We sell home appliances under our own brand, mostly online, and our customers now ask for floor care that runs without them. We need a robot vacuum and mop with a station that empties it, 60,000 sets a year.

1. It vacuums hard floors and carpet with a rated suction of 5,000 Pa, and wipes hard floors damp.
2. It passes under furniture with 105 mm of room, and turns round in a gap 400 mm wide.
3. It runs 4.2 hours on a charge in its quietest setting, then returns and recharges by itself.
4. It carries at least 0.3 L of dust and 0.25 L of water, 0.45 kg in all.
5. It crosses door sills of 18 mm, and stops at stairs and when lifted.
6. It finds its way in the dark.
7. The station stores at least 3 L of dust, which the customer never touches.
8. The station stands against a wall within 260 mm of width, 220 mm of depth and 420 mm of height.
9. It runs on 230 V, draws no more than 880 W, and takes our stock two-core cord with an IEC 60320 C17 connector.
10. Robot and station together weigh no more than 6.5 kg.
11. The set works after parcel handling, with drops of 0.8 m in its carton.
12. Customers renew brushes, the robot's filter, cloth, dust store and battery at home, with a cross-head screwdriver at most. We don't want robots posted back for these.
13. It meets EN 60335-1 and EN 60335-2-2.

The maker is an injection moulder with hand assembly lines. Its moulds have straight slides, but no lifters or collapsing cores.

The designer's answer:

**What the brief loads**

I allot 3.0 kg to the robot and 2.8 kg to the station. With its payload the robot weighs 3.45 kg, or 34 N. A 14.4 V, 5 Ah pack holds 72 Wh, so 4.2 hours allow an average of 72 / 4.2 = 17 W. For the parcel drop I assume that the carton limits the shock to 50 g.

**Turning in 400 mm, under 105 mm**

1. **Round body, 342 mm across.** The wheels' axis lies 8 mm behind the centre, so a turn on the spot sweeps 2 × (171 + 8) = 358 mm. A square front would reach into corners. But its corners would have to stay within a radius of 200 mm, and with corners as far ahead as they are out the body would be only 283 mm wide. A side brush reaches the corners instead; its bristles pass the rim and bend.

2. **Lidar on the deck.** The deck lies at 79 mm and the lidar's cap ends at 94.5 mm. A camera would save the turret, but it needs light. The cap slides back 1.5 mm when furniture strikes it and breaks a light barrier.

**Grip and sills**

3. **Each wheel hangs on a swinging gear case.** A fixed axle would lose grip wherever the caster or mop carried the body. The arm lets the wheel fall about 26 mm, and a spring presses it down.

4. **Drive.** A motor of 4,500 rpm through three spur stages, (54/12) × (42/12)² = 55:1, gives 82 rpm, or 0.3 m/s on a 70 mm tyre.
   - At an 18 mm edge, with all the weight on two wheels, each needs 17 N × 30.6 mm = 0.52 N·m. The drive's peak is 0.8 N·m.
   - At that peak the last mesh carries 0.8 / 0.0168 = 48 N, about 40 MPa at the pinion's root. Acetal yields near 65 MPa.
   - The tyre overhangs its large bush by 8.4 mm on a span of 14.7 mm, so the weight loads the bush with 17 × (1 + 8.4/14.7) = 27 N. The mesh can add 48 × 8.8/14.7 = 29 N, which makes 1 MPa on 9 × 6 mm.

5. **A sloping nose.** The bumper strip's underside rises from 17.6 to 20.5 mm at the rim and starts the climb; a ramp on the bottom cover continues it. The cliff sensors' faces stay at 20 mm, above the sill.

**Getting dust in and keeping hair out**

6. **A floating roller housing.** A mouth fixed to the chassis would stand off in dips and dig into carpet. The housing pivots 62 mm ahead of the roller, which sinks 2 mm and rises 5 mm. A 15 W motor at 7.5:1 turns the roller at 1,300 rpm; the rated 0.06 N·m takes 8 W. A rubber bellows joins the moving throat to the chassis.

7. **Hair.** The roller's driven end runs in a sealed ball bearing behind a narrow gap. The other end has a cap that pulls off by hand.

8. **Bin over tank, in one cassette.** A separate tank would need its own latch. Stacked, one latch frees both, and the tank lies over the mop it feeds. Rubber flaps close the bin's inlet and its emptying port.

**Emptying without touching dust**

9. **A bag in the station.** An open container would be simpler, but someone has to tip it out. The turbine lies under the bag. Above it, its 0.9 kg would sit near the top and bar the way to the bag.

10. **Vacuum holds the lid.** At 16 kPa the area within the gasket, 0.029 m², is pulled down with 460 N. Magnets only keep the lid shut at rest, and ribs carry the load. The bin's port opens 400 mm² and the duct 380 mm² at its narrowest, a 22 mm hole, so it hardly throttles the port.

11. **Docking.** The robot backs into a round recess. A masked infrared beacon sends two zones whose edges lie 52 mm apart, like the robot's two rear sensors. Sprung pins then meet contacts on its rim.

12. **Mains stay in the station's lower half.** Inlet, fuse, relay, supply and turbine are there, in flame-retardant ABS and nylon. The floor above is flame-retardant ABS too; the panel in front and the dust duct are ordinary PC and ABS. The robot sees only 24 V.

**Making 60,000 sets with straight slides**

- Shells, chassis, bin and tank: ABS, moulded. Station panel: PC that passes infrared.
- Gear cases, wheel carriers and roller housing: nylon with 30 % glass, because they hold pins and bearings in line.
- Gears: acetal against nylon at every mesh. One first gear serves both wheels and the roller.
- Catches on guard, mop plate and bag holder: without lifters, the opposite mould half reaches through a window under each barb. On guard and mop plate the faces where the halves meet lean by 3 degrees.
- Tyres, bellows and turbine mounts: pressed rubber. Gaskets and flaps: die-cut.
- Springs are coiled, axles and caster stem cold-headed, contacts stamped, the station's riser sawn from tube.
- Bought: motors, blower, turbine, lidar, pack, pump, sensors, switches, supply, relay, bearings, pins, screws and bag.

**Leads and hoses**

- The robot's leads and hoses go on while its top is open, except the pack's lead, which plugs in from below; the bottom cover carries none.
- The roof has one plug. Eight hooks carry its leads over the cassette.
- Plugs with unlike pins differ in series or pin count, so none fits where it does harm.
- Leads to the wheel arms and roller housing have slack.

**Assembly**

1. Build and grease the wheel and roller modules; build caster, roof and cassette.
2. Fit sensors, switches, pump, speaker and bumper levers to the chassis.
3. Add wheel modules, side brush drive, blower, duct, caster, roller module and bellows.
4. Screw down main board and lidar; connect all that is in place.
5. Fit and plug in the bumper, screw on its strip, slide in the cassette, plug in and close the roof.
6. From below: pack, bottom cover, side brush, roller, guard, mop.
7. Station: wire the mains through the open front, then add panel, capsule, upper half, bag and lid.

**Service**

Bag, cassette, filter, roller and cloth come out by hand. The side brush has one screw. With the mop plate off, the battery takes that screw and eight more in the bottom cover.

**Check against the brief**

1. Suction: met at the blower's rating of 5,000 Pa; to be tested at the floor, as is the wiping.
2. Height and turning: met, 94.5 mm and 358 mm, with the brush's bristles bent.
3. Run time: to be tested against 17 W. At their rated loads roller, wheels, side brush and lidar take 8.2 + 4.3 + 0.6 + 1.5 = 14.6 W, which leaves about 2.5 W for motor losses, blower and electronics. The quietest setting must therefore turn the roller slower; its speeds and powers have to be worked out first. At full suction the blower's 50 W alone would empty the pack in 1.4 hours. Recharging at 0.7 A takes about 7 hours. Finding the station and docking are to be tested.
4. Payload: water met, about 0.3 L. Dust to be tested: the dust room is about 110 cm² × 30 mm = 0.33 L, but the inlet flap needs some of it to swing open.
5. Sills: to be tested. Torque suffices, but smooth rubber would need a friction of 1.8 at the edge, so the tread blocks must hook on it. If they slip, they must be deeper than their 2 mm. Stairs: to be tested. Three sensors look down ahead and none behind, so the robot may reverse only over floor it has just crossed. Lifting: a switch at each wheel, to be tested.
6. Darkness: met; the lidar brings its own light.
7. Dust store: volume met, 215 cm² × 160 mm = 3.4 L. Clean hands are to be tested. Through an open collar a tilted bag would spill, so a rubber flap hangs inside the bag and overlaps the 23 mm mouth by 3 mm. The air lifts it, and in a tilted bag the dust presses it shut; fluff caught under it could still hold it open.
8. Station size: met with the lid shut, 229 × 192 × 376 mm over lid and spout seals. Fully open, the lid leans 20 mm past the back, and on the way its rear edge swings out 3 mm. Tight against a wall it therefore can't open until the station is drawn forward, and with less than 20 mm behind it a hand may have to hold it up. The back needs a spacer of 21 mm, which makes 213 of the 220 mm allowed; it isn't in the model yet.
9. Power: to be tested. Turbine and charging take 850 W + 0.7 A × 16.8 V = 862 W, which leaves 18 W for losses and both boards. Cord: met with an angled connector, missed with a straight one; the inlet fits, but only 23 mm lie between it and a wall, or 44 mm with the spacer. If a straight one needs more, the inlet must sit deeper; how deep has to be worked out from the stock cord, and it may cost room under the turbine.
10. Mass: not shown yet. The 5.8 kg, against 6.5 kg, is what I allot; the pieces' masses have to be added up from the model, then confirmed by weighing.
11. Drops: to be tested. At 50 g the turbine's rubber foot bears 440 N. On a rib 1.3 mm wide that would be 440 N / (30 × 1.3 mm) = 11 MPa, too much for soft rubber, so the foot stands on a seat as wide as itself. The turbine's end, 24 mm across, then presses it with 440 N / 452 mm² = 1 MPa.
12. Home service: met. The station's exhaust foam is shut in the turbine capsule and is no customer part.
13. Standards: to be tested, first the ordinary PC and ABS near the mains. They could feed a fire. The upper shell's floor lies 14 mm above the turbine's socket, within the column 20 mm wide and 50 mm high that EN 60335-1 looks at over a mains connection, so that shell is of a flame-retardant grade. It also shields the bag chamber above it, which is ordinary ABS and reaches into the same column. Panel and dust duct stand at least 25 mm to the side of such connections and may stay if they pass the glow wire.

One more weak spot is the bellows. I estimate that it resists with 0.9 N per mm at the roller, where the housing presses with 1.6 N. The roller may therefore stop just short of its full 2 mm sink. If a sample confirms this, the bellows' wall must be thinner than the 0.8 mm drawn.

I haven't yet drawn the spacer and the deeper inlet into the model that follows. The inlet holds up the release only if the stock cord's connector is straight and needs more than 44 mm.

design.py (build123d, millimetres) builds the pieces and their assembly, and ends with product, the parts list, where each made piece names the folder of its shop programs. Its other words: bodies: what moves as one, the first standing still; joins: how the copies of a body hold; joints: a tree, each at 0 in the pose drawn; stops: copies that meet at the end of a range; couples: gears, screws, belts and cables; followers: pushed along until they touch; springs: their two ends; cables: drawn only; order: each copy with the way it comes from, and how far; show: about six seconds of the product at work; bends: pressed aside as the other moves; limbs: a latch, tab or flap that bends as part of its piece; yearly: how many are made in a year; spec: the ratings, loads, sizes and flows of such a product; drives: what moves each axis; tools: tool points with their payload. Part 1 of 5:

FILE: design.py
"""Lidar robot vacuum and mop, docked at its self-emptying station. The robot's front is -y, its left +x."""

import math
from functools import cache

from build123d import *


# Mouldings
WALL = 2.0
SHELL = 2.2  # outer walls
DRAFT = 0.6
SCREW, PILOT, CLEAR, BOSS, PILOT_DEPTH = 2.9, 2.4, 3.3, 6.4, 8.4  # ST 2.9 screws
SMALL_SCREW, SMALL_PILOT, SMALL_CLEAR, SMALL_BOSS = 2.2, 1.8, 2.5, 4.8  # ST 2.2 screws
PRESS, PIN_PRESS = 0.04, 0.02  # interference of bushes and pins that are also knurled, sprung or shut in
RIB, SNAP_ROOM = 3, 1.55  # ribs of the chassis; room beside a snap-in part for its leg
LEAD_IN = 0.4  # chamfer of bores and pilots
COVE, SHUT_OFF = WALL / 2, 3  # radius of inside corners; lean of the faces on which the halves of a mould meet

# Robot: skin
BODY_R, HEIGHT = 171, 94.5
RIM_R, RIM_Z, RIM_TOP, RIM_LEAN = 169, 22, 78.5, 1.5
DECK_R, DECK_Z = 158, 79
CEILING = DECK_Z - 2 * WALL
BELLY = [(137, 10), (147, 15.5), (169, 20)]  # radius, height of the underside
BELLY_Z = BELLY[0][1]
COVER_TOP = BELLY_Z + WALL
COVER_FRONT_R = BELLY[1][0]
CHIN_Z, CHIN_TOP = 18.3, 19  # the front edge of the bottom cover, which lies higher than the bumper's skid
PLATE_Z, PLATE_TOP, PLATE_FRONT_R, PLATE_REAR_R = RIM_Z, RIM_Z + WALL, 156.5, 166
FLOOR_Z, ROOF_Z, ROOF_Y = PLATE_Z - 2, CEILING - 1.5, -66  # the thicker middle of the plate and front of the roof
SKIRT_Y = 10  # where the fixed rear wall begins
PANEL_HALF, PANEL_Y0, PANEL_Y1, PANEL_R = 40, -134, 13, 27
KEY_Y, KEY_L, KEY_W, KEY_PITCH = -101, 42, 17, 20
LIDAR_Y, CAP_HALF, CAP_R, CAP_BULGE, CAP_RIM, CAP_PLATE_INSET, CAP_PLATE_T = -28, 35, 22, 170, 5.5, 2.2, 0.6
CAP_POSTS, CAP_POST_D = [(0, LIDAR_Y - 31.4), (30, LIDAR_Y + 18), (-30, LIDAR_Y + 18)], 6.4
CAP_TRAVEL, CAP_TENON, CAP_RING_Z, CAP_SPRING_Y, CAP_SPRING_Z, CAP_BARRIER = 1.5, 4.4, (71.8, 74.8), (6, 26), 72.7, (12, 9)
EYE_X, EYE_SIZE, EYE_FACE = 26, (10, 8, 4), 164.4  # the docking sensors in the rear wall
GRILLE_ANGLE, GRILLE_COLUMNS, GRILLE_PITCH, GRILLE_ROWS, GRILLE_HOLE = 114, 12, 6, (65, 59, 53, 47), (3, 3.4)
SWITCH_Z, FLAP_AT, FLAP_SIZE = 34, (-24, 30), (20, 11)
SWITCH_SEAT, SOCKET_SEAT = (-8.5, 12.5, -163.5, -155), (-30, -18, -161.5, -153.5)
SHELL_SCREWS = [(81, -121), (149, 2.5), (103.4, 117)]  # and mirrored, clear of the bumper strip
SHELL_SEAT = 66
LEAD_HOOK_ROWS, LEAD_HOOK_SIZE, LEAD_HOOK_T = ((72, 1), (114, -1)), (9, 5), 1.4  # under the roof: each row's y, and the way that it opens
COVER_SCREWS = [(-61, -45), (62, -35), (-149, 17), (149, 17), (-49, -134), (49, -134), (-135, 84), (135, 84)]
LABEL = (-55, 89, -92, -65)
DRAINS = [(-59, -76), (93, -76), (21, -96), (21, -61), (-57, -95)]

# Bumper
BUMPER_Z, BUMPER_LIP_R, BUMPER_TRAVEL, BUMPER_BOSS_TOP = 21.7, 163, 4, 29.5
STRIP_Z, STRIP_R, STRIP_LIP_TOP, STRIP_LIP_END = 19.5, 149.5, 27.5, -15
STRIP_SCREW_R, STRIP_SCREW_ANGLES = 163.3, (14.5, 40, 68, 85)
BUMPER_WALL, BUMPER_SWAY = 3, (3, 2.5)  # a knock from the side moves it so far across and back
STRIP_PEG, STRIP_LUG_ANGLES, STRIP_SEAT = (124, -80), (28, 61), BUMPER_Z - 1
SKID_R, SKID_Z, STRIP_EDGE_Z = 160, 17.6, 20.5  # the strip's underside is a cone that rides up a sill of 20
WINDOW_Z, FRONT_WINDOW, SIDE_WINDOW, SIDE_WINDOW_ANGLE = 50, (60, 19), (70, 20), 65
CLIFF_R, CLIFF_ANGLES, CLIFF_SIZE, CLIFF_Z, CLIFF_TOP = 150.5, (-76.5, 0, 76.5), (24, 8), 20, 31
LEVER_PIVOT, LEVER_Z, LEVER_T, LEVER_NOSE_ANGLE = (26, -139), 37, 3.6, 21
LEVER_SPRING_X, LEVER_SPRING_Y, LEVER_SPRING_D = 46, (-139, -121), 6
BARRIER, BARRIER_HALF, LEVER_TOP = (63, -129), 6, LEVER_Z + LEVER_T / 2 + 0.2

# Gears: module, teeth, profile shift
PINION, FIRST_WHEEL = (0.5, 12, 0.35), (0.5, 54, -0.35)
SMALL_WHEEL, LARGE_WHEEL = (0.8, 12, 0.35), (0.8, 42, -0.35)
IDLER, DRIVE_WHEEL = (0.8, 32, -0.35), (0.8, 20, 0.35)
BACKLASH, GEAR_PIN, GEAR_BORE, PIN_SUNK = 0.14, 2, 2.15, 2.5  # sunk: beyond the motor's face
CASE_WALL, CASE_DEPTH = 1.6, 12  # from the motor's face to the cover
LAYER_1, LAYER_2, SHAFT_END = (2, 7), (7.5, 11.5), 6.7  # the two planes of gears and the shaft's end, from the motor's face
FACE_370, FACE_385 = (7.7, 1.5, 2, 8.5), (10, 2.6, 2.3, 8)  # motors: boss and its height, shaft, radius of the M2.5 holes
GEAR_HUB, GEAR_GATE_R, GATE_GROOVE, GATE_ROOM = 6.6, 2.6, (3.4, 7.4), 0.6  # the stub of a gear's gate runs free in a groove round its thrust collar
BEARING, BEARING_Z, IDLER_HUB_Z = (12, 18, 4), 3.1, 4.2  # ball bearing 6701

# Drive wheels: places on the arm are (y, z), the others (x, y)
AXLE, TYRE_D, TYRE_X, TYRE_W, TREAD_BLOCKS, TREAD_DEPTH, HUB_D = (8, 35), 70, 100.5, 17.5, 24, 2, 60
ARM_X = 119
ARM_PIVOT, ARM_TRAIN_ANGLES = (-43, PLATE_TOP), (160, 170, 185)
ARM_SCREWS, ARM_HOOK = [(-15, 22), (-58.5, 45), (-33, 27)], (-46, 67.5)
WELL_X, WELL_Y, WELL_STEP = (99.6, 135), (-33.5, 48.5), (122, 30)
CARRIER_SCREWS, CARRIER_SEAT = [(140.5, -53), (140.5, -10), (129, 39)], 32
HOOD_Z, FENDER_X, FENDER_Z, SPRING_X, SPRING_POST_Y, WHEEL_SPRING_D = 59, 119.7, 71.5, 124.5, 28, 6.5
LIFT_SWITCH, LIFT_SIZE, LIFT_SHELF, PLUNGER_TRAVEL = (132.4, -33.6), (5.8, 12.8), 67.5, 1.5
CAM_R, CAM_ANGLES = 41.6, (68, 97, 116)  # the land that holds the switch in until the last 5 mm of the drop, and its ramp

# Caster, side brush, charging pads
CASTER_Y, CASTER_SOCKET, CASTER_TRAIL, CASTER_D, CASTER_W = -118.5, 48, 7, 18, 20
CASTER_THRUST, CASTER_TOP, STEM_D, STEM_PLAY = 31, 44, 5, 0.3
BRUSH, BRUSH_R, BRUSH_HUB_D, BRUSH_SLEEVE_R, BRUSH_ANGLE, BRUSH_DISH_R = (-104, -96), 78, 26, 33, 295, 42
BRUSH_ROOT_Z, BRUSH_DROOP, BRUSH_SEAT, TUFT_D, TUFT_ROOT = 14.5, 16, 12, 2.6, 23
BRUSH_MOTOR, BRUSH_SCREWS = (-80, -98), [(-93, -113), (-110, -78)]
PAD, PAD_SIZE, CONTACT_T, CONTACT_BEND = (45, -110), (22, 17), 0.5, 0.5
CONTACT_X, CONTACT_W, CONTACT_TOP, PAD_TAG_Y, PAD_Z = 9, 14, 74.7, PAD[1] + 12.5, COVER_TOP - 0.6

# Main roller: places are (y, z)
ROLLER, ROLLER_D, ROLLER_CORE_D, ROLLER_X, ROLLER_TWIST = (27, 20), 40, 22, (-84, 70), 110
ROLLER_MID = sum(ROLLER_X) / 2
ROLLER_WALL, BLADE_HALF, BLADE_KEYS = 4.2, 74, (15, 30, 46, 60)  # from the roller's middle
TUFT_ROWS, TUFT_STATIONS, TUFT_HOLE = (-120, -60, 60, 120), (4, 11, 18, 25, 32, 43, 50, 57, 64, 70), (2, 3.2)  # degrees from a blade, mm from the middle
LIP_SLITS, LIP_SLIT_PITCH = 10, 15
GUARD, GUARD_Z, MOUTH_Y, GUARD_BAR, LATCH_X, LATCH_W = (-96, 82, 0, 65), 5, (8, 45), 38, 40, 26
HOUSING_Z, HOUSING_X, HOUSING_R, HOOK_Z, CATCH_Z = GUARD_Z + WALL, (-95, 73), 22, 15, 19
THROAT_Y, INLET_HALF, INLET_Z, INLET_WALL_Y, INLET_GASKET_T = 51, 36, (42, 59), (62.9, 65.3), 3
BELLOWS_WALL, BELLOWS_DEPTH, BELLOWS_FOLDS, BELLOWS_FLANGE, BELLOWS_FLAT = 0.8, 8, 2, 1.2, 1.2  # flat: the thickness at crests and valleys
HOUSING_PIVOT, HOUSING_SINK, HOUSING_FLOAT, ROLLER_TRAIN_ANGLES = (-35, 17), 1.8, 4.6, (118, 160, 192)  # the roller sinks 2 mm and rises 5
CASE_PILOT_D, CASE_PEG, PIVOT_SCREW_Y = 17, (14, 31), -44
ROLLER_CASE_SCREWS = [(-2, 26.5), (-23.5, 42.5)]

# Cassette: bin over tank
BAY_HALF, BAY_Y, BAY_TOP = 96.5, 66, 70.8
BIN_HALF, BIN_Y, BIN_R, BIN_Z, BIN_TOP, TANK_HALF = 96, 67, 167.4, 35, 68, 90
BIN_HINGE, BIN_HINGE_X, BIN_RIM, BIN_GASKET_T = (64, BIN_TOP), 72, BIN_TOP - 1.4, 2
LID_HOOK_X, LID_HOOK_Y, LID_HOOK_Z = (15, 24.4), 163.4, 58.3
FILTER_X, FILTER_T, PREFILTER_T, FILTER_Y, PLEAT_PITCH = 42.5, 20, 3, (69.6, 150), 2.4
OUTLET, BLOWER_GASKET_T = (74, 94, 39, 59), 5
PORT_X, PORT_Z, FACET_X = 66, 53, (41, 88)
DUST_PORT, PORT_SIZE, FLAP_T = (-63, 50), (24, 17), 2
LATCH_Y, LATCH_HALF, LATCH_Z, LATCH_TRAVEL, LATCH_PIN = (156.5, 164.2), 13, 54, 3.2, (11.2, 63.9)
SHAFT_HALF, SHAFT_Y = 26, 153.5
SPIGOT, RETURN, VENT, FILLER_Z, COUPLER_Y = (-78, 29), (-63, 29), (-40, 30.5), 27.5, 62.7
DRIP_STRIP, DRIP_ROWS, DRIP_PITCH = (-85, 85, 68.6, 92.5), (71.5, 80, 89), 54
MOP_HALF, MOP_Y, MOP_R, MOP_NOTCH, MOP_HEM = 138, 68, 169, (15, 159), 4
MOP_T, MOP_PLATE_Z, MOP_PLATE_T, MOP_CLIP_Y, MOP_CLIP_Z, MOP_CLIP_W = 5, 4, 2.5, 104, 20, 16  # the cloth is 1 thicker than its room
TAPES, TAPE_SIZE, TAPE_SUNK = [(-87, 79), (0, 79), (87, 79), (-50, 128), (50, 128)], (86, 12, 1), 0.7
HALL_X, HALL_Y, HALL_SIZE, BIN_MAGNET = -103.5, (82, 100), (6, 4), (-92, 100)  # sensors of the mop and of the cassette

# Inside the robot
BATTERY, BATTERY_SIZE, BATTERY_Z, BATTERY_ROOF = (6, -71), (135, 37, 37), 13.5, 52
BATTERY_SOCKET, SOCKET_SIZE, SOCKET_Z = (107, -76), (14, 9), (15.6, 31)
BOARD_Z, BOARD_T, BOARD_SCREWS = 58, 1.6, [(92, -77), (29, -109)]
BOARD_OUTLINE = [(-100, -69), (-100, -98), (-72, -119), (-38, -139), (38, -139), (72, -119), (100, -98), (100, -69)]
SWITCH_HEIGHT, PLUG_ROW, POWER_ROW, FRONT_ROW = 5, -74.5, -82, -133
PLUGS = {"battery": (72, POWER_ROW), "switch": (59.5, POWER_ROW), "blower": (45, POWER_ROW), "roller": (30, PLUG_ROW), "service": (12, PLUG_ROW), "lidar": (-6, PLUG_ROW),
         "roof": (-52, PLUG_ROW), "speaker": (-72, PLUG_ROW), "pump": (-75, -81), "mop": (-66, -81), "cassette": (-56, -81), "side brush": (-73, -111),
         "front cliff": (-8, FRONT_ROW), "front window": (8, FRONT_ROW), "pads": (22, FRONT_ROW),
         **{f"{name} {part}": (side * x, y) for name, side in (("left", 1), ("right", -1)) for part, (x, y) in
            {"wheel": (83, -80), "cliff": (95.5, -88), "window": (89, -95), "barrier": (60, -118)}.items()}}
LIDAR_SCREWS, LIDAR_SEAT, LIDAR_D = [(29, -4), (29, -56)], 62, 50
BLOWER, BLOWER_X, BLOWER_D, BLOWER_SCREWS, BLOWER_SEAT = (80, 46), 99.4, 56, [(129, 54), (125, 101)], 33
EXHAUST = (51, 66, 57, 73)
EXHAUST_X, EXHAUST_ANGLE, EXHAUST_R = 124, 110, 158
PUMP, SPEAKER, SPEAKER_D = (-123, -109, 68, 102), (-143, 54), 23

# Station
DOCK_Y, DOCK_HALF_W, DOCK_HALF_D, DOCK_CORNER, DOCK_BULGE = 241, 109, 87, 38, 600
DOCK_Z, PANEL_TOP, SEAM_Z, DOCK_TOP, DOCK_H, LID_T, LID_EDGE, LID_OVERHANG = 8, 127, 178, 362, 376, 2.5, 5, 1.8
DOCK_FLOOR = DOCK_Z + SHELL
PANEL_END, RECESS_R, RECESS_Y, HORN_R = 204, 178, 2, 20
STEP_Y, STEP_Z = 308, 35
SPOUT_SIZE, SPOUT_FLOOR, BROW = (46, 34), 176, (-84, -50, 68, 76)
SPOUT_WALL, PORT_SEAL_T, PORT_GAP = 3, 5, 3.7
PIN_Z, LIGHT_SIZE, LIGHT_Z = 72.7, (30, 2.5), 182.5
FOOT_H, FEET = 3, [(66, 190), (62, 298)]
TOWER_SCREWS, CHAMBER_SCREWS = [(88, 224), (84, 290)], [(60, 224), (60, 284)]
PANEL_SCREWS, PANEL_TOP_SCREWS, PANEL_LUG_Z, PANEL_LAP = [(36, 182)], [(60, 177)], PANEL_TOP - 0.4, (3.6, 5.6, 7)  # lap: its insets and length
PIPE_D, PIPE_BORE, ELBOW_REACH, SOCKET_DEPTH, RISER_Y, BAG_INLET_Z = 27, 23, 24, 7, 202, 330
CHAMBER_Z, CHAMBER_INSET, CHAMBER_WALL, LID_RIB_PITCH, LID_RIB_Z = 190, 9, 3, 28, 364  # for 16 kPa of vacuum
FLOOR_RIB_PITCH, FLOOR_RIB_DEPTH, NECK_ROOM, NECK_GASKET_T, NECK_SQUEEZE = 30, 7, 61, 5, 1.8
BAG_SWITCH, BAG_PLUNGER_TRAVEL, GROMMET, VACUUM_SENSOR = (-12, -22), 0.8, (-38, 223), (-30, 194)  # the switch's place is on the bag holder
LID_HINGE, KNUCKLE, KNUCKLE_D, LID_PIN, LID_OPEN = (DOCK_Y + 86, 368), 12, 7, 3, 96
MAGNET, MAGNET_SIZE, MAGNET_Z = (0, 156.4), (20, 3, 3), 365.2
TURBINE_Y, TURBINE_D, TURBINE_Z, CAPSULE_D, CAPSULE_Z, CAPSULE_TOP = 254, 88, (50, 150), 100, 34, 154
CAPSULE_SCREW_R, CAPSULE_EAR_R, TURBINE_SOCKET = 22, 54.5, (-62, TURBINE_Y)
DOCK_BOARD, DOCK_BOARD_Y, DOCK_BOARD_Z, DOCK_BOARD_PITCH = (84, 50), 194, 101, 74
DOCK_PLUGS, DOCK_PLUG_ROW = {"relay": -31, "bag": -21, "vacuum": -10, "light": 1, "pins": 14, "supply": 30}, 18.5  # along the board's upper edge
BEACON_Y, MASK_DEPTH, MASK_HIGH, MASK_PEG_X, MASK_PEG_D = -18.5, 11, 11.4, 32, 2.1  # on the board
SUPPLY, RELAY, MODULE_SEAT = (76, 257), (-76, 257), 19
MAINS_INLET, INLET_CUT, FUSE, FUSE_CUT = (34, 22.5), (27.5, 20), (-34, 22.5), (13, 13)  # cut-out of an IEC C18 inlet


# ---- Sketches -------------------------------------------------------------------------------------------------------

def polar(r, angle, about=(0, 0)):
    return about[0] + r * math.cos(math.radians(angle)), about[1] + r * math.sin(math.radians(angle))


def bearing(a, b):
    return math.degrees(math.atan2(b[1] - a[1], b[0] - a[0]))


def on_rim(r, angle):
    """A place at an angle from the robot's front toward its left."""
    return polar(r, angle - 90)


def both_sides(spots):
    return [(side * x, y) for x, y in spots for side in (1, -1)]


def disc(at, d):
    return Face(Wire.make_circle(d / 2, Plane((*at, 0))))


def discs(spots, d):
    return [disc(at, d) for at in spots]


def outline(*corners):
    """A polygon; a third number rounds its corner."""
    turn = sum(a[0] * b[1] - a[1] * b[0] for a, b in zip(corners, corners[1:] + corners[:1]))
    face = Face(Wire.make_polygon([c[:2] for c in corners[:: 1 if turn > 0 else -1]]))
    for x, y, r in (c for c in corners if len(c) > 2 and c[2]):
        face = face.fillet_2d(r, [face.vertices().sort_by_distance((x, y, 0))[0]])
    return face


def box(x0, x1, y0, y1, r=0):
    return outline((x0, y0, r), (x1, y0, r), (x1, y1, r), (x0, y1, r))


def tile(at, w, h, r=0):
    return box(at[0] - w / 2, at[0] + w / 2, at[1] - h / 2, at[1] + h / 2, r)


def tangent(a, b):
    """Which way the belt faces between two circles (centre, radius), going round counter-clockwise."""
    return bearing(a[0], b[0]) - math.degrees(math.acos((a[1] - b[1]) / math.dist(a[0], b[0])))


def belt(*circles, grow=0):
    """The outline that wraps circles (centre, radius), listed counter-clockwise."""
    circles, edges = [(at, r + grow) for at, r in circles], []
    for before, (at, r), after in zip(circles[-1:] + circles, circles, circles[1:] + circles[:1]):
        start, end = tangent(before, (at, r)), tangent((at, r), after)
        edges.append(Edge.make_three_point_arc(polar(r, start, at), polar(r, start + (end - start) % 360 / 2, at), polar(r, end, at)))
        edges.append(Edge.make_line(polar(r, end, at), polar(after[1], end, after[0])))
    return Face(Wire(edges))


def slot(at, length, width):
    return belt(((at[0] - (length - width) / 2, at[1]), width / 2), ((at[0] + (length - width) / 2, at[1]), width / 2))


def cushion(y, a, b, corner, bulge):
    """A rectangle of half sizes a and b with bulged sides and round corners."""
    reach, (p, q) = bulge - corner, ((a - bulge, 0), (0, b - bulge))
    half = math.dist(p, q) / 2
    cx, cy = polar(reach, bearing(p, q) + math.degrees(math.acos(half / reach)), p)
    side, end = polar(corner, bearing(p, (cx, cy)), (cx, cy)), polar(corner, bearing(q, (cx, cy)), (cx, cy))
    arc = lambda *points: Edge.make_three_point_arc(*[(u, v + y) for u, v in points])
    edges = []
    for s in (1, -1):
        edges += [arc((s * side[0], -s * side[1]), (s * a, 0), (s * side[0], s * side[1])), arc((s * end[0], s * end[1]), (0, s * b), (-s * end[0], s * end[1]))]
        edges += [arc(*[(s * u, t * v) for u, v in (side, polar(corner, 45, (cx, cy)), end)]) for t in (1, -1)]
    face = Face(Wire(edges))
    return face if face.normal_at().Z > 0 else -face


def faces_of(sketch):
    return [f for s in sketch for f in faces_of(s)] if isinstance(sketch, list) else list(sketch.faces())


def ring(outer, *inner):
    return outer.cut(*inner)


def blended(face, r=1.5 * COVE):
    """A sketch of ribs, with the corners between them rounded."""
    filled = lambda corner: sum(face.is_inside(polar(0.1, a + 1, tuple(corner))) for a in range(0, 360, 30))
    return face.fillet_2d(r, [corner for corner in face.vertices() if filled(corner) > 6])


def teeth(module, count, shift):
    """An involute spur gear of 20 degrees, with a tooth on +x."""
    pitch, pressure = module * count / 2, math.radians(20)
    base, tip, root = pitch * math.cos(pressure), pitch + module * (0.95 + shift), pitch - module * (1.25 - shift)
    involute = lambda a: math.tan(a) - a
    thick = module * (math.pi / 2 + 2 * shift * math.tan(pressure)) - BACKLASH * module
    half = lambda r: math.degrees(thick / 2 / pitch + involute(pressure) - involute(math.acos(min(base / r, 1))))
    radii, edges = (root, (root + tip) / 2, tip), []
    for k in range(count):
        a, b = 360 * k / count, 360 * (k + 1) / count
        edges += [Edge.make_three_point_arc(*[polar(r, a + s * half(r)) for r in radii[::-s]]) for s in (-1, 1)]
        edges += [Edge.make_line(polar(tip, a - half(tip)), polar(tip, a + half(tip))), Edge.make_line(polar(root, a + half(root)), polar(root, b - half(root)))]
    return Face(Wire(edges))


# ---- Features -------------------------------------------------------------------------------------------------------

PLANES = {"z": (Plane.XY, 1), "x": (Plane.YZ, 1), "y": (Plane.XZ, -1)}  # sketches are (x, y), (y, z) and (x, z)


def prisms(sketch, start, end, lean=DRAFT, along="z"):
    """The sketch extruded from one level to another; it narrows toward the end by the draft."""
    plane, sign = PLANES[along]
    base, solids = plane.offset(sign * start), []
    way = base.z_dir * sign * (end - start)
    for face in faces_of(sketch):
        solid = Solid.extrude(base.location * face, way)
        sides = [f for f in solid.faces() if abs(f.normal_at().dot(base.z_dir)) < 0.01]
        solids.append(solid.draft(sides, Plane(base.origin, z_dir=way), lean) if lean else solid)
    return solids


def prism(sketch, start, end, lean=DRAFT, along="z"):
    return prisms(sketch, start, end, lean, along)[0]


def pad(sketch, start, end, lean=DRAFT, along="z"):
    add(prisms(sketch, start, end, lean, along))


def pocket(sketch, start, end, lean=DRAFT, along="z"):
    add(prisms(sketch, start, end, lean, along), mode=Mode.SUBTRACT)


def trim(sketch, start, end, lean=0, along="z"):
    add(prism(sketch, start, end, lean, along), mode=Mode.INTERSECT)


def turned(*profile, at=(0, 0), along="z"):
    """A profile of (radius, level) revolved about the axis through a place."""
    plane, sign = PLANES[along]
    section = Plane.XZ.location * outline(*[(p[0], sign * p[1], *p[2:]) for p in profile])
    return plane.location * Pos(*at) * Rot(0, 0, 90) * Solid.revolve(section, 360, Axis.Z)


def posts(spots, back, top, d=BOSS):
    """Screw bosses that stand on a wall whose underside is at back; tall ones are cored from there."""
    foot = d + 2 * (top - back) * math.tan(math.radians(DRAFT))
    pad(discs(spots, foot), back + 1, top)
    pocket(discs(spots, PILOT), top, top - PILOT_DEPTH)
    if top - back > PILOT_DEPTH + 4.5:
        pocket(discs(spots, foot - 2.8), back - (PLATE_Z - FLOOR_Z), top - PILOT_DEPTH - 1.4)


def wells(spots, mouth, seat, bore=7):
    """Cups that are open at the mouth; their floor, from the seat on, takes a screw."""
    way = math.copysign(1, seat - mouth)
    pad(discs(spots, bore + 3.2), mouth, seat + way * WALL)
    pocket(discs(spots, bore), mouth, seat)
    pocket(discs(spots, CLEAR), seat, seat + way * WALL, 0)


def lead_in(spots, d, mouth, way, along="z", size=LEAD_IN):
    """Chamfers the mouths of bores that run on from there, up (1) or down (-1) their axis."""
    pocket(discs(spots, d + 2 * size), mouth, mouth + way * (size + 0.1), 45, along)


def cove(*levels, radius=COVE, along="z", where=lambda at: True):
    """Rounds the inside corners of the part so far: those at the levels, or all of them."""
    first, notches = {}, []
    for face in faces():
        for edge in face.edges():
            if first.setdefault(edge, face) != face:
                at = edge @ 0.5
                chosen = where(at) and (not levels or any(abs(getattr(at, along.upper()) - level) < 0.01 for level in levels))
                if chosen and face.normal_at(at).cross(first[edge].normal_at(at)).dot(edge % 0.5) < -0.3:
                    notches.append(edge)
    fillet(notches, radius)


def mirrored(shape):
    return shape.mirror(Plane.YZ)


# ---- Worked-out places ----------------------------------------------------------------------------------------------

def rim_r(z, inset=0):
    return RIM_R - inset - (z - RIM_Z) * math.tan(math.radians(RIM_LEAN))


def drum(inset, z0=15, z1=85):
    """All that lies within the robot's side wall."""
    return turned((0, z0), (rim_r(z0, inset), z0), (rim_r(z1, inset), z1), (0, z1))


def belly(lift=0):
    """All that lies above the robot's underside."""
    (r1, z1), (r2, z2) = BELLY[1:]
    edge = [*BELLY[:2], (2 * r2 - r1, 2 * z2 - z1)]
    return turned((0, BELLY_Z + lift), *[(r, z + lift) for r, z in edge], (edge[-1][0], 45), (0, 45))


def train(start, meshes, angles):
    """The centre and the tooth phase of each shaft, from the output back to the motor."""
    shafts = [(start, 0)]
    for (driven, driver), angle in zip(meshes, angles):
        at, phase = shafts[-1]
        shafts.append((polar(driven[0] * (driven[1] + driver[1]) / 2, angle, at), angle + 180 + ((angle - phase) * driven[1] + 180) / driver[1]))
    return shafts


ARM_MESHES = [(LARGE_WHEEL, SMALL_WHEEL), (LARGE_WHEEL, SMALL_WHEEL), (FIRST_WHEEL, PINION)]  # 55 : 1
ROLLER_MESHES = [(DRIVE_WHEEL, IDLER), (IDLER, SMALL_WHEEL), (FIRST_WHEEL, PINION)]  # 7.5 : 1
ARM_SHAFTS, ROLLER_SHAFTS = train(AXLE, ARM_MESHES, ARM_TRAIN_ANGLES), train(ROLLER, ROLLER_MESHES, ROLLER_TRAIN_ANGLES)
ARM_AT, ROLLER_AT = [at for at, _ in ARM_SHAFTS], [at for at, _ in ROLLER_SHAFTS]
ARM_SHAPE = [(ARM_AT[0], 20), (ARM_AT[1], 20), (ARM_AT[2], 17), (ARM_AT[3], 14), (ARM_PIVOT, 4.5)]
HOOK_SHAPE, LEG_SHAPE = [(ARM_HOOK, 3.2), ((ARM_HOOK[0] + 1, 60), 6)], [(HOUSING_PIVOT, 4), (ROLLER_AT[3], 9)]
ROLLER_CASE_SHAPE = [(ROLLER_AT[0], 11.5), (ROLLER_AT[1], 16), (ROLLER_AT[2], 16.5), (ROLLER_AT[3], 13.2)]
ARM_MOTOR_SCREWS = [polar(FACE_370[3], ARM_TRAIN_ANGLES[2] + a, ARM_AT[3]) for a in (90, -90)]
ROLLER_MOTOR_SCREWS = [polar(FACE_385[3], ROLLER_TRAIN_ANGLES[2] + a, ROLLER_AT[3]) for a in (90, -90)]
ARM_STOP = polar(ARM_SHAPE[0][1], tangent(*ARM_SHAPE[:2]), AXLE)  # where the case bears on its carrier
# The arm drops until its lower edge meets the front edge of the wheel opening.
ARM_DROP = tangent(ARM_SHAPE[-1], ARM_SHAPE[0]) - tangent(ARM_SHAPE[-1], ((WELL_Y[0], COVER_TOP), 0))
PLUNGER_Z = ARM_PIVOT[1] + math.sqrt(CAM_R**2 - (LIFT_SWITCH[1] - 0.6 - ARM_PIVOT[0]) ** 2) + 0.01
LEVER_NOSE = on_rim(rim_r(LEVER_Z + LEVER_T / 2, BUMPER_WALL) - 3, LEVER_NOSE_ANGLE)
BRUSH_RIM_Z = BRUSH_ROOT_Z - BRUSH_HUB_D / 2 * math.tan(math.radians(BRUSH_DROOP))
STRIP_SCREWS = both_sides([on_rim(STRIP_SCREW_R, a) for a in STRIP_SCREW_ANGLES])
PIVOT_X = (HOUSING_X[0] + 4.8, HOUSING_X[1] - 1.8)  # saddles of the roller housing
PIVOT_SCREWS, COUPLERS = [(x, PIVOT_SCREW_Y) for x in PIVOT_X], [(x, COUPLER_Y) for x, _ in (SPIGOT, RETURN)]
DRIPS, HALLS = [((k - 1.5) * DRIP_PITCH, DRIP_ROWS[2]) for k in range(4)], [(HALL_X, y) for y in HALL_Y]
ROOF_GATE, TOWER_GATE = (0, LIDAR_Y + 33.3), (0, TURBINE_Y - 1.5 * FLOOR_RIB_PITCH)  # stubs of the sprues
CAPSULE_SCREWS = [polar(CAPSULE_SCREW_R, a, (0, TURBINE_Y)) for a in (90, 210, 330)]
TURBINE_LEAD = polar(CAPSULE_SCREW_R, 150, (0, TURBINE_Y))
CAPSULE_EARS = [polar(CAPSULE_EAR_R, a, (0, TURBINE_Y)) for a in (45, 135, 225, 315)]
MODULE_SCREWS = [(x, y + dy) for x, y in (SUPPLY, RELAY) for dy in (-21, 21)]
DOCK_BOARD_SCREWS = both_sides([(DOCK_BOARD_PITCH / 2, DOCK_BOARD_Z)])
MASK_PEGS = both_sides([(MASK_PEG_X, BEACON_Y)])
FACET = [(x, math.sqrt(BIN_R**2 - x**2)) for x in FACET_X]  # the flat that the left spout bears on
FACET_ANGLE = bearing(*FACET)


def facet_y(x, z=PORT_Z):
    return FACET[0][1] + (abs(x) - FACET[0][0]) * math.tan(math.radians(FACET_ANGLE)) - (BIN_RIM - z) * math.tan(math.radians(DRAFT)) / math.cos(math.radians(FACET_ANGLE))


def flank(angle, u, z, w, h, r=0):
    """The outline (y, z) of an opening in the side wall, u along the rim from an angle; a slide draws it along x."""
    y0, y1 = [on_rim(rim_r(z), angle + math.degrees((u + s * w / 2) / rim_r(z)))[1] for s in (-1, 1)]
    return box(y0, y1, z - h / 2, z + h / 2, r) if 2 * r < h else slot(((y0 + y1) / 2, z), y1 - y0, h)


def radial(sketch, angle, r0, r1):
    """Sketches (along the rim, z) extruded along the radius at an angle from the front."""
    return [Rot(0, 0, angle) * s for s in prisms(sketch, -r0, -r1, 0, "y")]


# ---- Robot: body ----------------------------------------------------------------------------------------------------

def bay():
    return box(-BAY_HALF, BAY_HALF, BAY_Y, 200)


def cliff_seats(w, h, shift=0, r=1):
    return [Pos(0, -shift) * Rot(0, 0, a) * tile((0, -CLIFF_R), w, h, r) for a in CLIFF_ANGLES]


def wheel_opening(front, rear=WELL_Y[1], r=2):
    return outline((WELL_X[0], front, r), (WELL_X[1], front, r), (WELL_X[1], WELL_STEP[1], r), (*WELL_STEP, r), (WELL_STEP[0], rear, r), (WELL_X[0], rear, r))


def sides(face):
    return [face, mirrored(face)]


def arc_wall(r, a, b):
    """A stretch of wall inside a radius, between two angles from the front."""
    return ring(disc((0, 0), 2 * r), disc((0, 0), 2 * r - 6)) & outline((0, 0), on_rim(2 * r, a), on_rim(2 * r, b))


def peg_window():
    """A V that centres the bumper, and turns a knock from the side into travel."""
    (x, y), (across, back) = STRIP_PEG, BUMPER_SWAY
    return belt((STRIP_PEG, 1.8), ((x + across, y + back), 1.9), ((x + 1.5, y + BUMPER_TRAVEL + 0.3), 1.9), ((x - 1.5, y + BUMPER_TRAVEL + 0.3), 1.9), ((x - across, y + back), 1.9))


def lattice(*runs):
    """Ribs from (x0, y0) to (x1, y1), along either axis, as one sketch."""
    ribs = [box(min(x0, x1) - RIB / 2, max(x0, x1) + RIB / 2, min(y0, y1) - RIB / 2, max(y0, y1) + RIB / 2) for x0, y0, x1, y1 in runs]
    return ribs[0].fuse(*ribs[1:]) & disc((0, 0), 2 * PLATE_FRONT_R - 2)


def leg_slots(x0, x1, y):
    """Where the legs of a snap-in part that stands on the plate go through it."""
    return [box(x0 - SNAP_ROOM, x0 - 0.1, y - 1.6, y + 1.6), box(x1 + 0.1, x1 + SNAP_ROOM, y - 1.6, y + 1.6)]


def make_chassis():
    """The plate that carries everything, with its wells, posts and seats"""
    well = tile(BATTERY, BATTERY_SIZE[0] + 1.1, BATTERY_SIZE[1] + 1.1, 0.5)
    with BuildPart() as p:
        pad(disc((0, 0), 2 * PLATE_FRONT_R) + (disc((0, 0), 2 * PLATE_REAR_R) & box(-200, 200, SKIRT_Y + 6, 200)) - bay(), PLATE_Z, PLATE_TOP, 0)
        free = [bay(), tile(BATTERY, BATTERY_SIZE[0] + 1.1, BATTERY_SIZE[1] + 1.1), disc((0, CASTER_Y), CASTER_SOCKET + 2), disc(BRUSH, 14), *discs(COVER_SCREWS + both_sides(SHELL_SCREWS[:1]), 12), tile((HALL_X, sum(HALL_Y) / 2), 9, 32), box(-97, -87, -42, 2)]
        free += [tile(BATTERY_SOCKET, 22, 13), *[tile((x, 0), 14, 6) for x in CATCHES], *sides(tile(BARRIER, 20, 14)), *sides(disc((STRIP_PEG[0], STRIP_PEG[1] + 2), 20))]
        pad(disc((0, 0), 2 * COVER_FRONT_R - 6).cut(*free, *sides(box(95, 150, -60, 52))), PLATE_Z, FLOOR_Z, 0)
        # Outer walls, bulkheads, ribs, battery well and the side walls of the cassette's bay, blended into each other and into the plate
        pad([arc_wall(PLATE_FRONT_R - 0.5, *span) for span in ((29, 60), (83, 93), (-41, -29), (-60, -52), (-93, -83))], PLATE_TOP, 64)
        pad([arc_wall(PLATE_REAR_R - 0.6, *span) for span in ((133, 143.6), (-143.6, -127))], PLATE_TOP, CEILING - 3)
        pad(box(-84, 27, -2.4, 0.4), PLATE_TOP, 54)
        (side_x, side_y), (front_x, front_y), well_y = BOARD_SCREWS[0], BOARD_SCREWS[1], BATTERY[1] - 20.8
        pad(lattice(*[(x, BATTERY[1] + 21, x, -2.5) for x in (-62, -20, 0, 20)], (-62, -26, 20, -26)), PLATE_TOP, 49)
        nose = [(s * x0, y0, s * x1, y1) for s in (1, -1) for x0, y0, x1, y1 in ((14, front_y, 14, -141), (14, -141, 0, -141), (front_x, well_y, front_x, -128), (front_x, -128, 14, -128), (62, well_y, 62, front_y))]
        pad(lattice((-62, front_y, 112, front_y), (0, well_y, 0, front_y), *nose), PLATE_TOP, 49)
        pad(lattice((76, -67.5, 132, -67.5), (132, -67.5, 132, -82), (76, -91, 126, -91), (side_x, -67.5, side_x, front_y + 0.5)), PLATE_TOP, 53)
        pad(lattice((-64, -67.5, -132, -67.5), (-132, -67.5, -132, -82), (-side_x, -67.5, -side_x, side_y)), PLATE_TOP, 53)
        pad(tile(BATTERY, BATTERY_SIZE[0] + 7.1, BATTERY_SIZE[1] + 7.1, 2.5), PLATE_TOP, BATTERY_ROOF + WALL)
        pad([box(BAY_HALF, BAY_HALF + 2.3, OUTLET[1] + 7, 131), box(-BAY_HALF - 2.3, -BAY_HALF, BAY_Y + 2, 131)], PLATE_TOP, CEILING - 0.2)
        cove(radius=RIB / 2, where=lambda at: PLATE_TOP + 6 < at.Z < 45 and at.Y < BAY_Y)
        cove(PLATE_TOP, where=lambda at: math.hypot(at.X, at.Y) < (PLATE_FRONT_R if at.Y < BAY_Y else PLATE_REAR_R) - RIB and at.Y < 130)
        # Ties of the screw wells, ribs under the plate
        ties = [belt((at, 4.4), (polar(r - 3.9, bearing((0, 0), at)), 2.9)) for at, r in zip(SHELL_SCREWS, (PLATE_FRONT_R, PLATE_FRONT_R, PLATE_REAR_R - 0.5))]
        ties += [box(BAY_HALF + 1, SHELL_SCREWS[2][0], SHELL_SCREWS[2][1] - 3.5, SHELL_SCREWS[2][1] + 3.5)]
        pad([f for tie in ties for f in sides(tie)], PLATE_TOP, 63)
        grid = [*[box(x - 0.9, x + 0.9, -46, -10) for x in (-44, -20, 4, 28)], *[box(-84, 28.9, y - 0.9, y + 0.9) for y in (-26, -10)], box(-44.9, 48, -46.9, -45.1)]
        pad(grid[0].fuse(*grid[1:]), FLOOR_Z, COVER_TOP + 1.6)
        cove(FLOOR_Z)
        # Openings for the wheels and the roller housing; the battery's room, open below, and the hole of its socket
        wheel = wheel_opening(-36, 46) + box(103.5, WELL_X[1], ARM_PIVOT[0] - 13, -30, 1)
        housing = outline((-97.5, 0.8), (33.5, 0.8), (33.5, -30), (HOUSING_X[1] - 0.3, -30), (HOUSING_X[1] - 0.3, -41), (90, -41), (90, 61.5), (-97.5, 61.5))
        pocket([*sides(wheel), housing], FLOOR_Z, PLATE_TOP + COVE, 0)
        pocket(well, PLATE_Z, BATTERY_ROOF)
        pocket(tile(BATTERY_SOCKET, SOCKET_SIZE[0] + 2 * SNAP_ROOM, SOCKET_SIZE[1] + 0.2), PLATE_Z, PLATE_TOP, 0)
        # Cassette bay: bulkhead, ribs that the bin slides on, cross bar
        pad(box(38, BAY_HALF, BAY_Y - 2.8, BAY_Y), PLATE_TOP, 54)
        rails = [f for y in (76, 104, 124) for f in sides(box(TANK_HALF + 2.7, BAY_HALF + 1.2, y, y + 2))]
        pad([f for f in rails if f.center().X < 0 or f.center().Y > OUTLET[1]], PLATE_Z, BIN_Z)
        pad(box(RETURN[0] + 5, BAY_HALF, BAY_Y - 2, BAY_Y), PLATE_TOP, BIN_Z - 1)
        # Wall between the bellows and the bin
        pad(box(RETURN[0] + 8, 39, *INLET_WALL_Y), PLATE_TOP, INLET_Z[1] + 7)
        pocket(inlet(), INLET_WALL_Y[0] - 1, INLET_WALL_Y[1] + 1, 0, "y")
        # Seats of the water couplers, open toward the tank
        top = SPIGOT[1] + 3
        pad([tile(at, 12, 8.6) for at in COUPLERS], PLATE_Z, top)
        pocket([tile(at, 8.7, 5.7, 0.8) for at in COUPLERS], top, PLATE_TOP)
        pocket([box(x - 2.5, x + 2.5, y, y + 6) for x, y in COUPLERS], top, SPIGOT[1] - 2.5)
        # Caster tower
        pad(disc((0, CASTER_Y), 16), PLATE_TOP, CASTER_THRUST + WALL)
        pad(disc((0, CASTER_Y), STEM_D + 4.4), CASTER_THRUST + WALL, CASTER_TOP)
        pad(box(-3, 3, CASTER_Y + 3, front_y) + box(-13.5, 13.5, CASTER_Y - 1.5, CASTER_Y + 1.5), PLATE_TOP, CASTER_TOP - 2)
        pocket(disc((0, CASTER_Y), 12), PLATE_Z, CASTER_THRUST)
        pocket(disc((0, CASTER_Y), STEM_D + 0.46), CASTER_THRUST, CASTER_TOP)
        # Grooves of the wheel arms' pins, saddles of the roller housing and bosses for their caps
        pad([f for x0, x1 in ((97.5, 103.5), (WELL_X[1], 139.4)) for f in sides(box(x0, x1, ARM_PIVOT[0] - 3, ARM_PIVOT[0] + 3))], PLATE_Z, PLATE_Z - 1.2, 0)
        for side in (1, -1):
            pocket(disc(ARM_PIVOT, 3.05), side * 98.2, side * 138.6, 0, "x")
        pad([tile((x, HOUSING_PIVOT[0]), 3, 8.4) for x in PIVOT_X], PLATE_Z, HOUSING_PIVOT[1] - 2)
        pad(discs(PIVOT_SCREWS, SMALL_BOSS), PLATE_TOP, PLATE_TOP + 3)
        pocket(discs(PIVOT_SCREWS, SMALL_PILOT), FLOOR_Z, PLATE_TOP + 1.7)
        notch = disc(HOUSING_PIVOT, 4.3) + outline(*[(HOUSING_PIVOT[0] + u, HOUSING_PIVOT[1] + v) for u, v in ((-2.15, 0), (-2.3, -3), (2.3, -3), (2.15, 0))])
        for x in HOUSING_X:
            pocket(notch, x - 7, x + 7, 0, "x")
        # Screw wells and posts
        wells(both_sides(SHELL_SCREWS), PLATE_Z, SHELL_SEAT - WALL)
        posts(both_sides(BOARD_SCREWS), PLATE_Z, BOARD_Z)
        posts(both_sides(LIDAR_SCREWS[:1]), PLATE_Z, LIDAR_SEAT)
        posts(both_sides(LIDAR_SCREWS[1:]), BATTERY_ROOF, LIDAR_SEAT)
        posts(both_sides(CARRIER_SCREWS) + BRUSH_SCREWS, PLATE_Z, CARRIER_SEAT)
        posts(BLOWER_SCREWS, PLATE_Z, BLOWER_SEAT)
        pad(discs(COVER_SCREWS, BOSS), PLATE_TOP, PLATE_Z + PILOT_DEPTH + 1.2)
        pocket(discs(COVER_SCREWS, PILOT), PLATE_Z, PLATE_Z + PILOT_DEPTH)
        # Bumper: lever posts, spring cradles, slots of the light barriers, windows for the strip's pegs, end stop
        pad(discs(both_sides([LEVER_PIVOT]), 7.4), PLATE_TOP, LEVER_Z - LEVER_T / 2 - 0.1)
        pad(discs(both_sides([LEVER_PIVOT]), 4.4), LEVER_Z - LEVER_T / 2 - 0.1, LEVER_TOP, 0)
        pocket(discs(both_sides([LEVER_PIVOT]), SMALL_PILOT), LEVER_TOP, LEVER_TOP - 7)
        pocket(discs(both_sides([LEVER_PIVOT]), 4.4), FLOOR_Z, LEVER_TOP - 8.4)
        x, y = LEVER_SPRING_X, LEVER_SPRING_Y[1]
        pad(sides(box(x - 5, x + 5, y - 5, y + 1.8) - box(x - 3.1, x + 3.1, y - 6, y - 0.15)), PLATE_TOP, LEVER_Z + 4)
        pad(sides(box(x - 0.8, x + 0.8, y - 5, y + 0.5)), PLATE_TOP, LEVER_Z - LEVER_SPRING_D / 2)
        openings = [*leg_slots(BARRIER[0] - BARRIER_HALF, BARRIER[0] + BARRIER_HALF, BARRIER[1]), peg_window()]
        pocket([f for opening in openings for f in sides(opening)], PLATE_Z, PLATE_TOP, 0)
        pad(box(-26, 26, -170, -150) & disc((0, BUMPER_TRAVEL), 2 * rim_r(PLATE_TOP, BUMPER_WALL + 0.02)), PLATE_Z, PLATE_TOP, 0)
        # Pedestals that carry the charging pads
        pad(sides(ring(tile(PAD, 23, 15, 2), tile(PAD, 19.8, 11.8, 1))), PLATE_Z, PAD_Z + CONTACT_T)
        # Seats of main switch, service socket, pump and speaker
        for x0, x1, y0, y1 in (SWITCH_SEAT, SOCKET_SEAT):
            pad(Rot(0, 0, GRILLE_ANGLE) * box(x0, x1, y1 + 0.1, y1 + 1.9), PLATE_TOP, PLATE_TOP + 3, 0)
            pocket([Rot(0, 0, GRILLE_ANGLE) * f for f in leg_slots(x0, x1, (y0 + y1) / 2)], PLATE_Z, PLATE_TOP, 0)
        pad([ring(box(PUMP[0] - 1.5, PUMP[1] + 1.5, PUMP[2] - 1.5, PUMP[3] + 1.5), box(PUMP[0] - 0.15, PUMP[1] + 0.15, PUMP[2] - 0.15, PUMP[3] + 0.15)), ring(disc(SPEAKER, SPEAKER_D + 3), disc(SPEAKER, SPEAKER_D + 0.1))], PLATE_TOP, PLATE_TOP + 3, 0)
        # Cliff and Hall sensors, brush shaft, blower and leads
        holes = [*cliff_seats(CLIFF_SIZE[0] + 2 * SNAP_ROOM, CLIFF_SIZE[1] + 0.2, r=0.5), disc(BRUSH, 10), box(BLOWER_X - 0.5, BLOWER_X + 17.5, BLOWER[0] - 19, BLOWER[0] + 19, 1)]
        holes += [tile(at, HALL_SIZE[1] + 0.2, HALL_SIZE[0] + 2 * SNAP_ROOM) for at in HALLS]
        pocket(holes + discs(both_sides([(PAD[0], PAD_TAG_Y)]), 6), FLOOR_Z, PLATE_TOP, 0)
    return p.part


def cover_plan():
    rear = disc((0, 0), 2 * RIM_R) & outline((-180, 21), (-152, SKIRT_Y), (152, SKIRT_Y), (180, 21), (180, 200), (-180, 200))
    front = disc((0, 0), 2 * COVER_FRONT_R).fuse(disc(BRUSH, BRUSH_HUB_D + 4), *discs(COVER_SCREWS[4:6], 10.6))
    return (front + rear).cut(bay())


def chin(lift=0):
    """All that lies under the ramp of the cover's front half, which takes a sill over from the bumper's skid."""
    r, z = BELLY[0]
    ramp = turned((r, 5), (RIM_R, 5), (RIM_R, CHIN_Z + lift), (COVER_FRONT_R, CHIN_Z + lift), (r, z + lift))
    return ramp & prism(box(-200, 200, -200, SKIRT_Y + lift), 5, 25, 20)


def brush_dish(lift=0):
    r = BRUSH_DISH_R + lift
    return turned((0, 5), (r + 6, 5), (r - 4, 13 + lift), (r - 8, 13.5 + lift), (r - 12, 17 + lift), (0, 17 + lift), at=BRUSH)

def make_bottom_cover():
    x0, x1, y0, _ = GUARD
    with BuildPart() as p:
        add(belly())
        add(belly(WALL) - brush_dish(WALL) - (chin(1.3 * WALL) & rod(2 * RIM_R, 5, CHIN_TOP)), mode=Mode.SUBTRACT)
        free = [tile(BATTERY, BATTERY_SIZE[0] - 10, BATTERY_SIZE[1]), disc(BRUSH, 2 * BRUSH_DISH_R + 6), *sides(tile(PAD, 30, 30)), *sides(box(82, 150, -45, 60))]
        pad(disc((0, 0), 2 * BELLY[0][0] - 3).cut(*free), COVER_TOP, COVER_TOP + 0.8, 0)
        pad(disc((0, 0), 2 * BELLY[0][0] - 3).cut(*free, box(-200, 200, -48, 200)), COVER_TOP + 0.8, COVER_TOP + 1.4, 0)
        trim(cover_plan(), 0, 40)
        add(brush_dish(), mode=Mode.SUBTRACT)
        pocket(disc(BRUSH, 10), 15, 21, 0)
        # Blister under the roller's gear case
        pad(outline((1, 11), (21, 4.5), (35, 4.5), (49, 11)), x1 + 0.8, 97, 0, "x")
        pocket(outline((4, COVER_TOP), (21.3, 6.3), (34.6, 6.3), (46.8, COVER_TOP)), x1, 95, 0, "x")
        # Openings: wheels, guard, caster
        pocket([*sides(wheel_opening(WELL_Y[0])), box(x0 - 0.8, x1 + 0.8, y0 - 1, BAY_Y + 9, 5)], 4, 20, 0)
        pad(disc((0, CASTER_Y), CASTER_SOCKET + 3.2) & disc((0, 0), 2 * COVER_FRONT_R - 4), COVER_TOP - 1, CHIN_TOP)
        pocket(disc((0, CASTER_Y), CASTER_SOCKET), 4, 20)
        # Label recess, drains, recesses and seats of the charging pads
        pocket(box(*LABEL, 1.5), BELLY_Z, BELLY_Z + 0.3, 0)
        x, y = PAD
        pocket(sides(outline((x - 17, y - 12, 2), (x + 21, y - 12, 2), (x + 16, y + 12.5, 2), (x - 17, y + 12.5, 2))), BELLY_Z, BELLY_Z + 0.4, 0)
        pocket(sides(tile(PAD, PAD_SIZE[0] + 3.2, PAD_SIZE[1] + 4.3) + tile((x, PAD_TAG_Y - 1), 4.4, 2.6)), COVER_TOP, PAD_Z, 0)
        pocket([*sides(tile(PAD, *PAD_SIZE, 2)), *discs(DRAINS, 3.5)], BELLY_Z, COVER_TOP + 1, 0)
        # Screw wells
        add([s & belly(1) for s in prisms(discs(COVER_SCREWS, 10.2), BELLY_Z, PLATE_Z)])
        pocket(discs(COVER_SCREWS, 7), BELLY_Z, PLATE_Z - WALL)
        pocket(discs(COVER_SCREWS, CLEAR), PLATE_Z - WALL, PLATE_Z, 0)
        # Ramp, which spares the side brush's seat, and the wedges that carry the bumper strip
        add(chin() - prism(disc(BRUSH, BRUSH_HUB_D + 6), 5, 25, SHUT_OFF), mode=Mode.SUBTRACT)
        root, tip, top = 3 - COVER_FRONT_R, -STRIP_R - 3, STRIP_Z - 0.1
        lug = prism(outline((root, CHIN_Z - 2), (tip, CHIN_Z), (tip, top), (root, top)), -7, 7, 0, "x")
        add([Rot(0, 0, s * a) * lug for a in STRIP_LUG_ANGLES for s in (1, -1)])
        # Rib that stops the roller housing's arm when the robot is lifted
        y, z = -4, HOUSING_PIVOT[1] - 3.5
        pad(box(HOUSING_X[0] - 1, HOUSING_X[0] + 4, y - 3, y), COVER_TOP, z - (y - HOUSING_PIVOT[0]) * math.tan(math.radians(HOUSING_SINK)), 0)
    return p.part


def grille_holes(side):
    """Four rows of holes, and a short fifth one toward the front."""
    along = [(k - (GRILLE_COLUMNS - 1) / 2) * GRILLE_PITCH for k in range(GRILLE_COLUMNS)]
    spots = [(u, z) for u in along for z in GRILLE_ROWS] + [(u, GRILLE_ROWS[-1] - GRILLE_PITCH) for u in along[:4]]
    holes = [flank(GRILLE_ANGLE, *at, *GRILLE_HOLE, 0.9) for at in spots]
    if side > 0:
        holes += [flank(GRILLE_ANGLE, 2, SWITCH_Z, 19, 14, 1), flank(GRILLE_ANGLE, *FLAP_AT, *FLAP_SIZE, 2)]
    return prisms(holes, side * 128, side * 175, 0, "x")


def rear_seats(y1=175):
    """Slits of the charging contacts, notches of the docking sensors."""
    slit, notch = tile((CONTACT_X, CONTACT_TOP - 0.5), CONTACT_W + 1.2, 1), box(EYE_X - EYE_SIZE[0] / 2 - 0.1, EYE_X + EYE_SIZE[0] / 2 + 0.1, BAY_TOP, CEILING)
    return prisms(sides(slit) + sides(notch), 161, y1, 0, "y")


def shell_room():
    """What lies within the rear wall and between its two returns."""
    within = prism(outline((-180, 23.4), (-159.5, 12.2), (159.5, 12.2), (180, 23.4), (180, 200), (-180, 200)), RIM_Z, 80)
    return [drum(SHELL, RIM_Z, CEILING) & within, prism(box(-PLATE_FRONT_R - 1.2, PLATE_FRONT_R + 1.2, 0, 20), RIM_Z, CEILING)]


def lead_hooks():
    """Place and way of each hook, and the taper that it shares with the window over its arm."""
    spots = [(x, y, way) for y, way in LEAD_HOOK_ROWS for x in (CONTACT_X, -CONTACT_X, EYE_X, -EYE_X)]
    return [(x, y, way, prism(tile((x, y), *LEAD_HOOK_SIZE), CEILING + WALL, BAY_TOP, SHUT_OFF)) for x, y, way in spots]


def hook_cores(floor):
    w, d = LEAD_HOOK_SIZE
    return [prism(tile((x + way * WALL, y), w, 2 * d), CEILING + WALL, floor) & taper for x, y, way, taper in lead_hooks()]


def make_top_shell():
    """The roof under the deck, with the fixed rear wall and its grilles."""
    with BuildPart() as p:
        add(turned((0, RIM_Z), (RIM_R, RIM_Z), (rim_r(RIM_TOP), RIM_TOP, 2.5), (DECK_R + 1.5, RIM_TOP), (DECK_R + 1, CEILING + WALL), (0, CEILING + WALL)))
        trim(outline((-180, 21), (-160, SKIRT_Y), (160, SKIRT_Y), (180, 21), (180, 200), (-180, 200)), RIM_Z, 80, DRAFT)
        add(shell_room(), mode=Mode.SUBTRACT)
        # Front half of the roof, with a lip behind the bumper
        pad(disc((0, 0), 2 * DECK_R) & box(-200, 200, -200, 14), CEILING, CEILING + WALL, 0)
        pad(ring(disc((0, 0), 2 * DECK_R), disc((0, 0), 2 * DECK_R - 3.6)) & box(-200, 200, -200, -9), CEILING, CEILING - 3, 0)
        pad(disc((0, 0), 2 * DECK_R - 2) & box(-200, 200, -200, ROOF_Y), CEILING, ROOF_Z, 0)
        # Cassette opening, and the bead over it that the latch catches
        pocket(box(-BAY_HALF - 0.6, BAY_HALF + 0.6, BAY_Y, 200), RIM_Z, BAY_TOP)
        pad(box(-LATCH_HALF - 6, LATCH_HALF + 6, LATCH_Y[1] - 0.8, 165.6), CEILING, BAY_TOP)
        add(rear_seats() + grille_holes(1) + grille_holes(-1), mode=Mode.SUBTRACT)
        # Lidar, key and screws
        pocket(slot((0, KEY_Y), KEY_L + 6.4, KEY_W + 6.4), CEILING + WALL, CEILING + WALL - 0.8, 0)
        slots = [belt(((x, y + 0.1), CAP_TENON / 2 + 0.1), ((x, y + CAP_TRAVEL - 0.1), CAP_TENON / 2 + 0.1)) for x, y in CAP_POSTS]
        pocket([disc((0, LIDAR_Y), LIDAR_D + 2), slot((0, KEY_Y), KEY_L, KEY_W), *slots], CEILING, CEILING + WALL, 0)
        pocket(slot((0, KEY_Y), KEY_L + 3, KEY_W + 3), ROOF_Z, CEILING, 0)
        pad(discs(both_sides(SHELL_SCREWS), BOSS + 0.2), CEILING, SHELL_SEAT)
        pocket(discs(both_sides(SHELL_SCREWS), PILOT), SHELL_SEAT, SHELL_SEAT + PILOT_DEPTH)
        pad(disc(ROOF_GATE, 5.4), CEILING + WALL, RIM_TOP, 3)
        # Seats of the lidar cap's spring and light barrier
        (x, y), end = CAP_BARRIER, CAP_SPRING_Y[1]
        pad(box(-3.7, 3.7, end - 10, end + 1.4) - box(-2.3, 2.3, end - 11, end), CEILING, CAP_SPRING_Z - 2.3)
        pad(box(x - 5.3, x + 5.3, y - 1, y + 4.3) - box(x - 4.1, x + 4.1, y - 2, y + 3.1), CEILING, CEILING - 1.5, 0)
        # Hooks that keep the leads of the contacts and docking sensors out of the cassette's way
        add([taper for *_, taper in lead_hooks()])
        add(hook_cores(BAY_TOP + LEAD_HOOK_T), mode=Mode.SUBTRACT)
    return p.part


def key_panel_plan(gap=0):
    return box(-PANEL_HALF - gap, PANEL_HALF + gap, PANEL_Y0 - gap, PANEL_Y1 + gap, PANEL_R + gap)


def make_deck():
    with BuildPart() as p:
        add(turned((0, DECK_Z - WALL), (DECK_R, DECK_Z - WALL), (DECK_R, DECK_Z, 1.2), (0, DECK_Z)))
        pocket(key_panel_plan(0.4), DECK_Z - WALL, DECK_Z, 0)
    return p.part


def cap_plan(inset=0):
    return cushion(LIDAR_Y, CAP_HALF - inset, CAP_HALF - inset, CAP_R - inset, CAP_BULGE - inset)


def make_key_panel():
    with BuildPart() as p:
        pad(key_panel_plan(), DECK_Z - WALL, DECK_Z + 0.3, 0)
        chamfer(p.faces().sort_by(Axis.Z)[-1].edges(), 0.8)
        pocket([cap_plan(-1.5), slot((0, KEY_Y), KEY_L + 0.5, KEY_W + 0.5)], DECK_Z - WALL, DECK_Z + 1, 0)
    return p.part


def make_key():
    """One rubber key over the two switches of the main board."""
    base = DECK_Z - WALL
    with BuildPart() as p:
        pad(slot((0, KEY_Y), KEY_L, KEY_W), base, DECK_Z + 0.5, 0)
        fillet(p.faces().sort_by(Axis.Z)[-1].edges(), 0.6)
        pad(slot((0, KEY_Y), KEY_L + 6, KEY_W + 6), base - 0.8, base, 0)
        pocket(slot((0, KEY_Y), KEY_L - 2, KEY_W - 2), base - 0.8, base + 0.8, 0)
        pad(discs(both_sides([(KEY_PITCH / 2, KEY_Y)]), 5), base + 1, BOARD_Z + BOARD_T + SWITCH_HEIGHT + 0.2, 2)
    return p.part
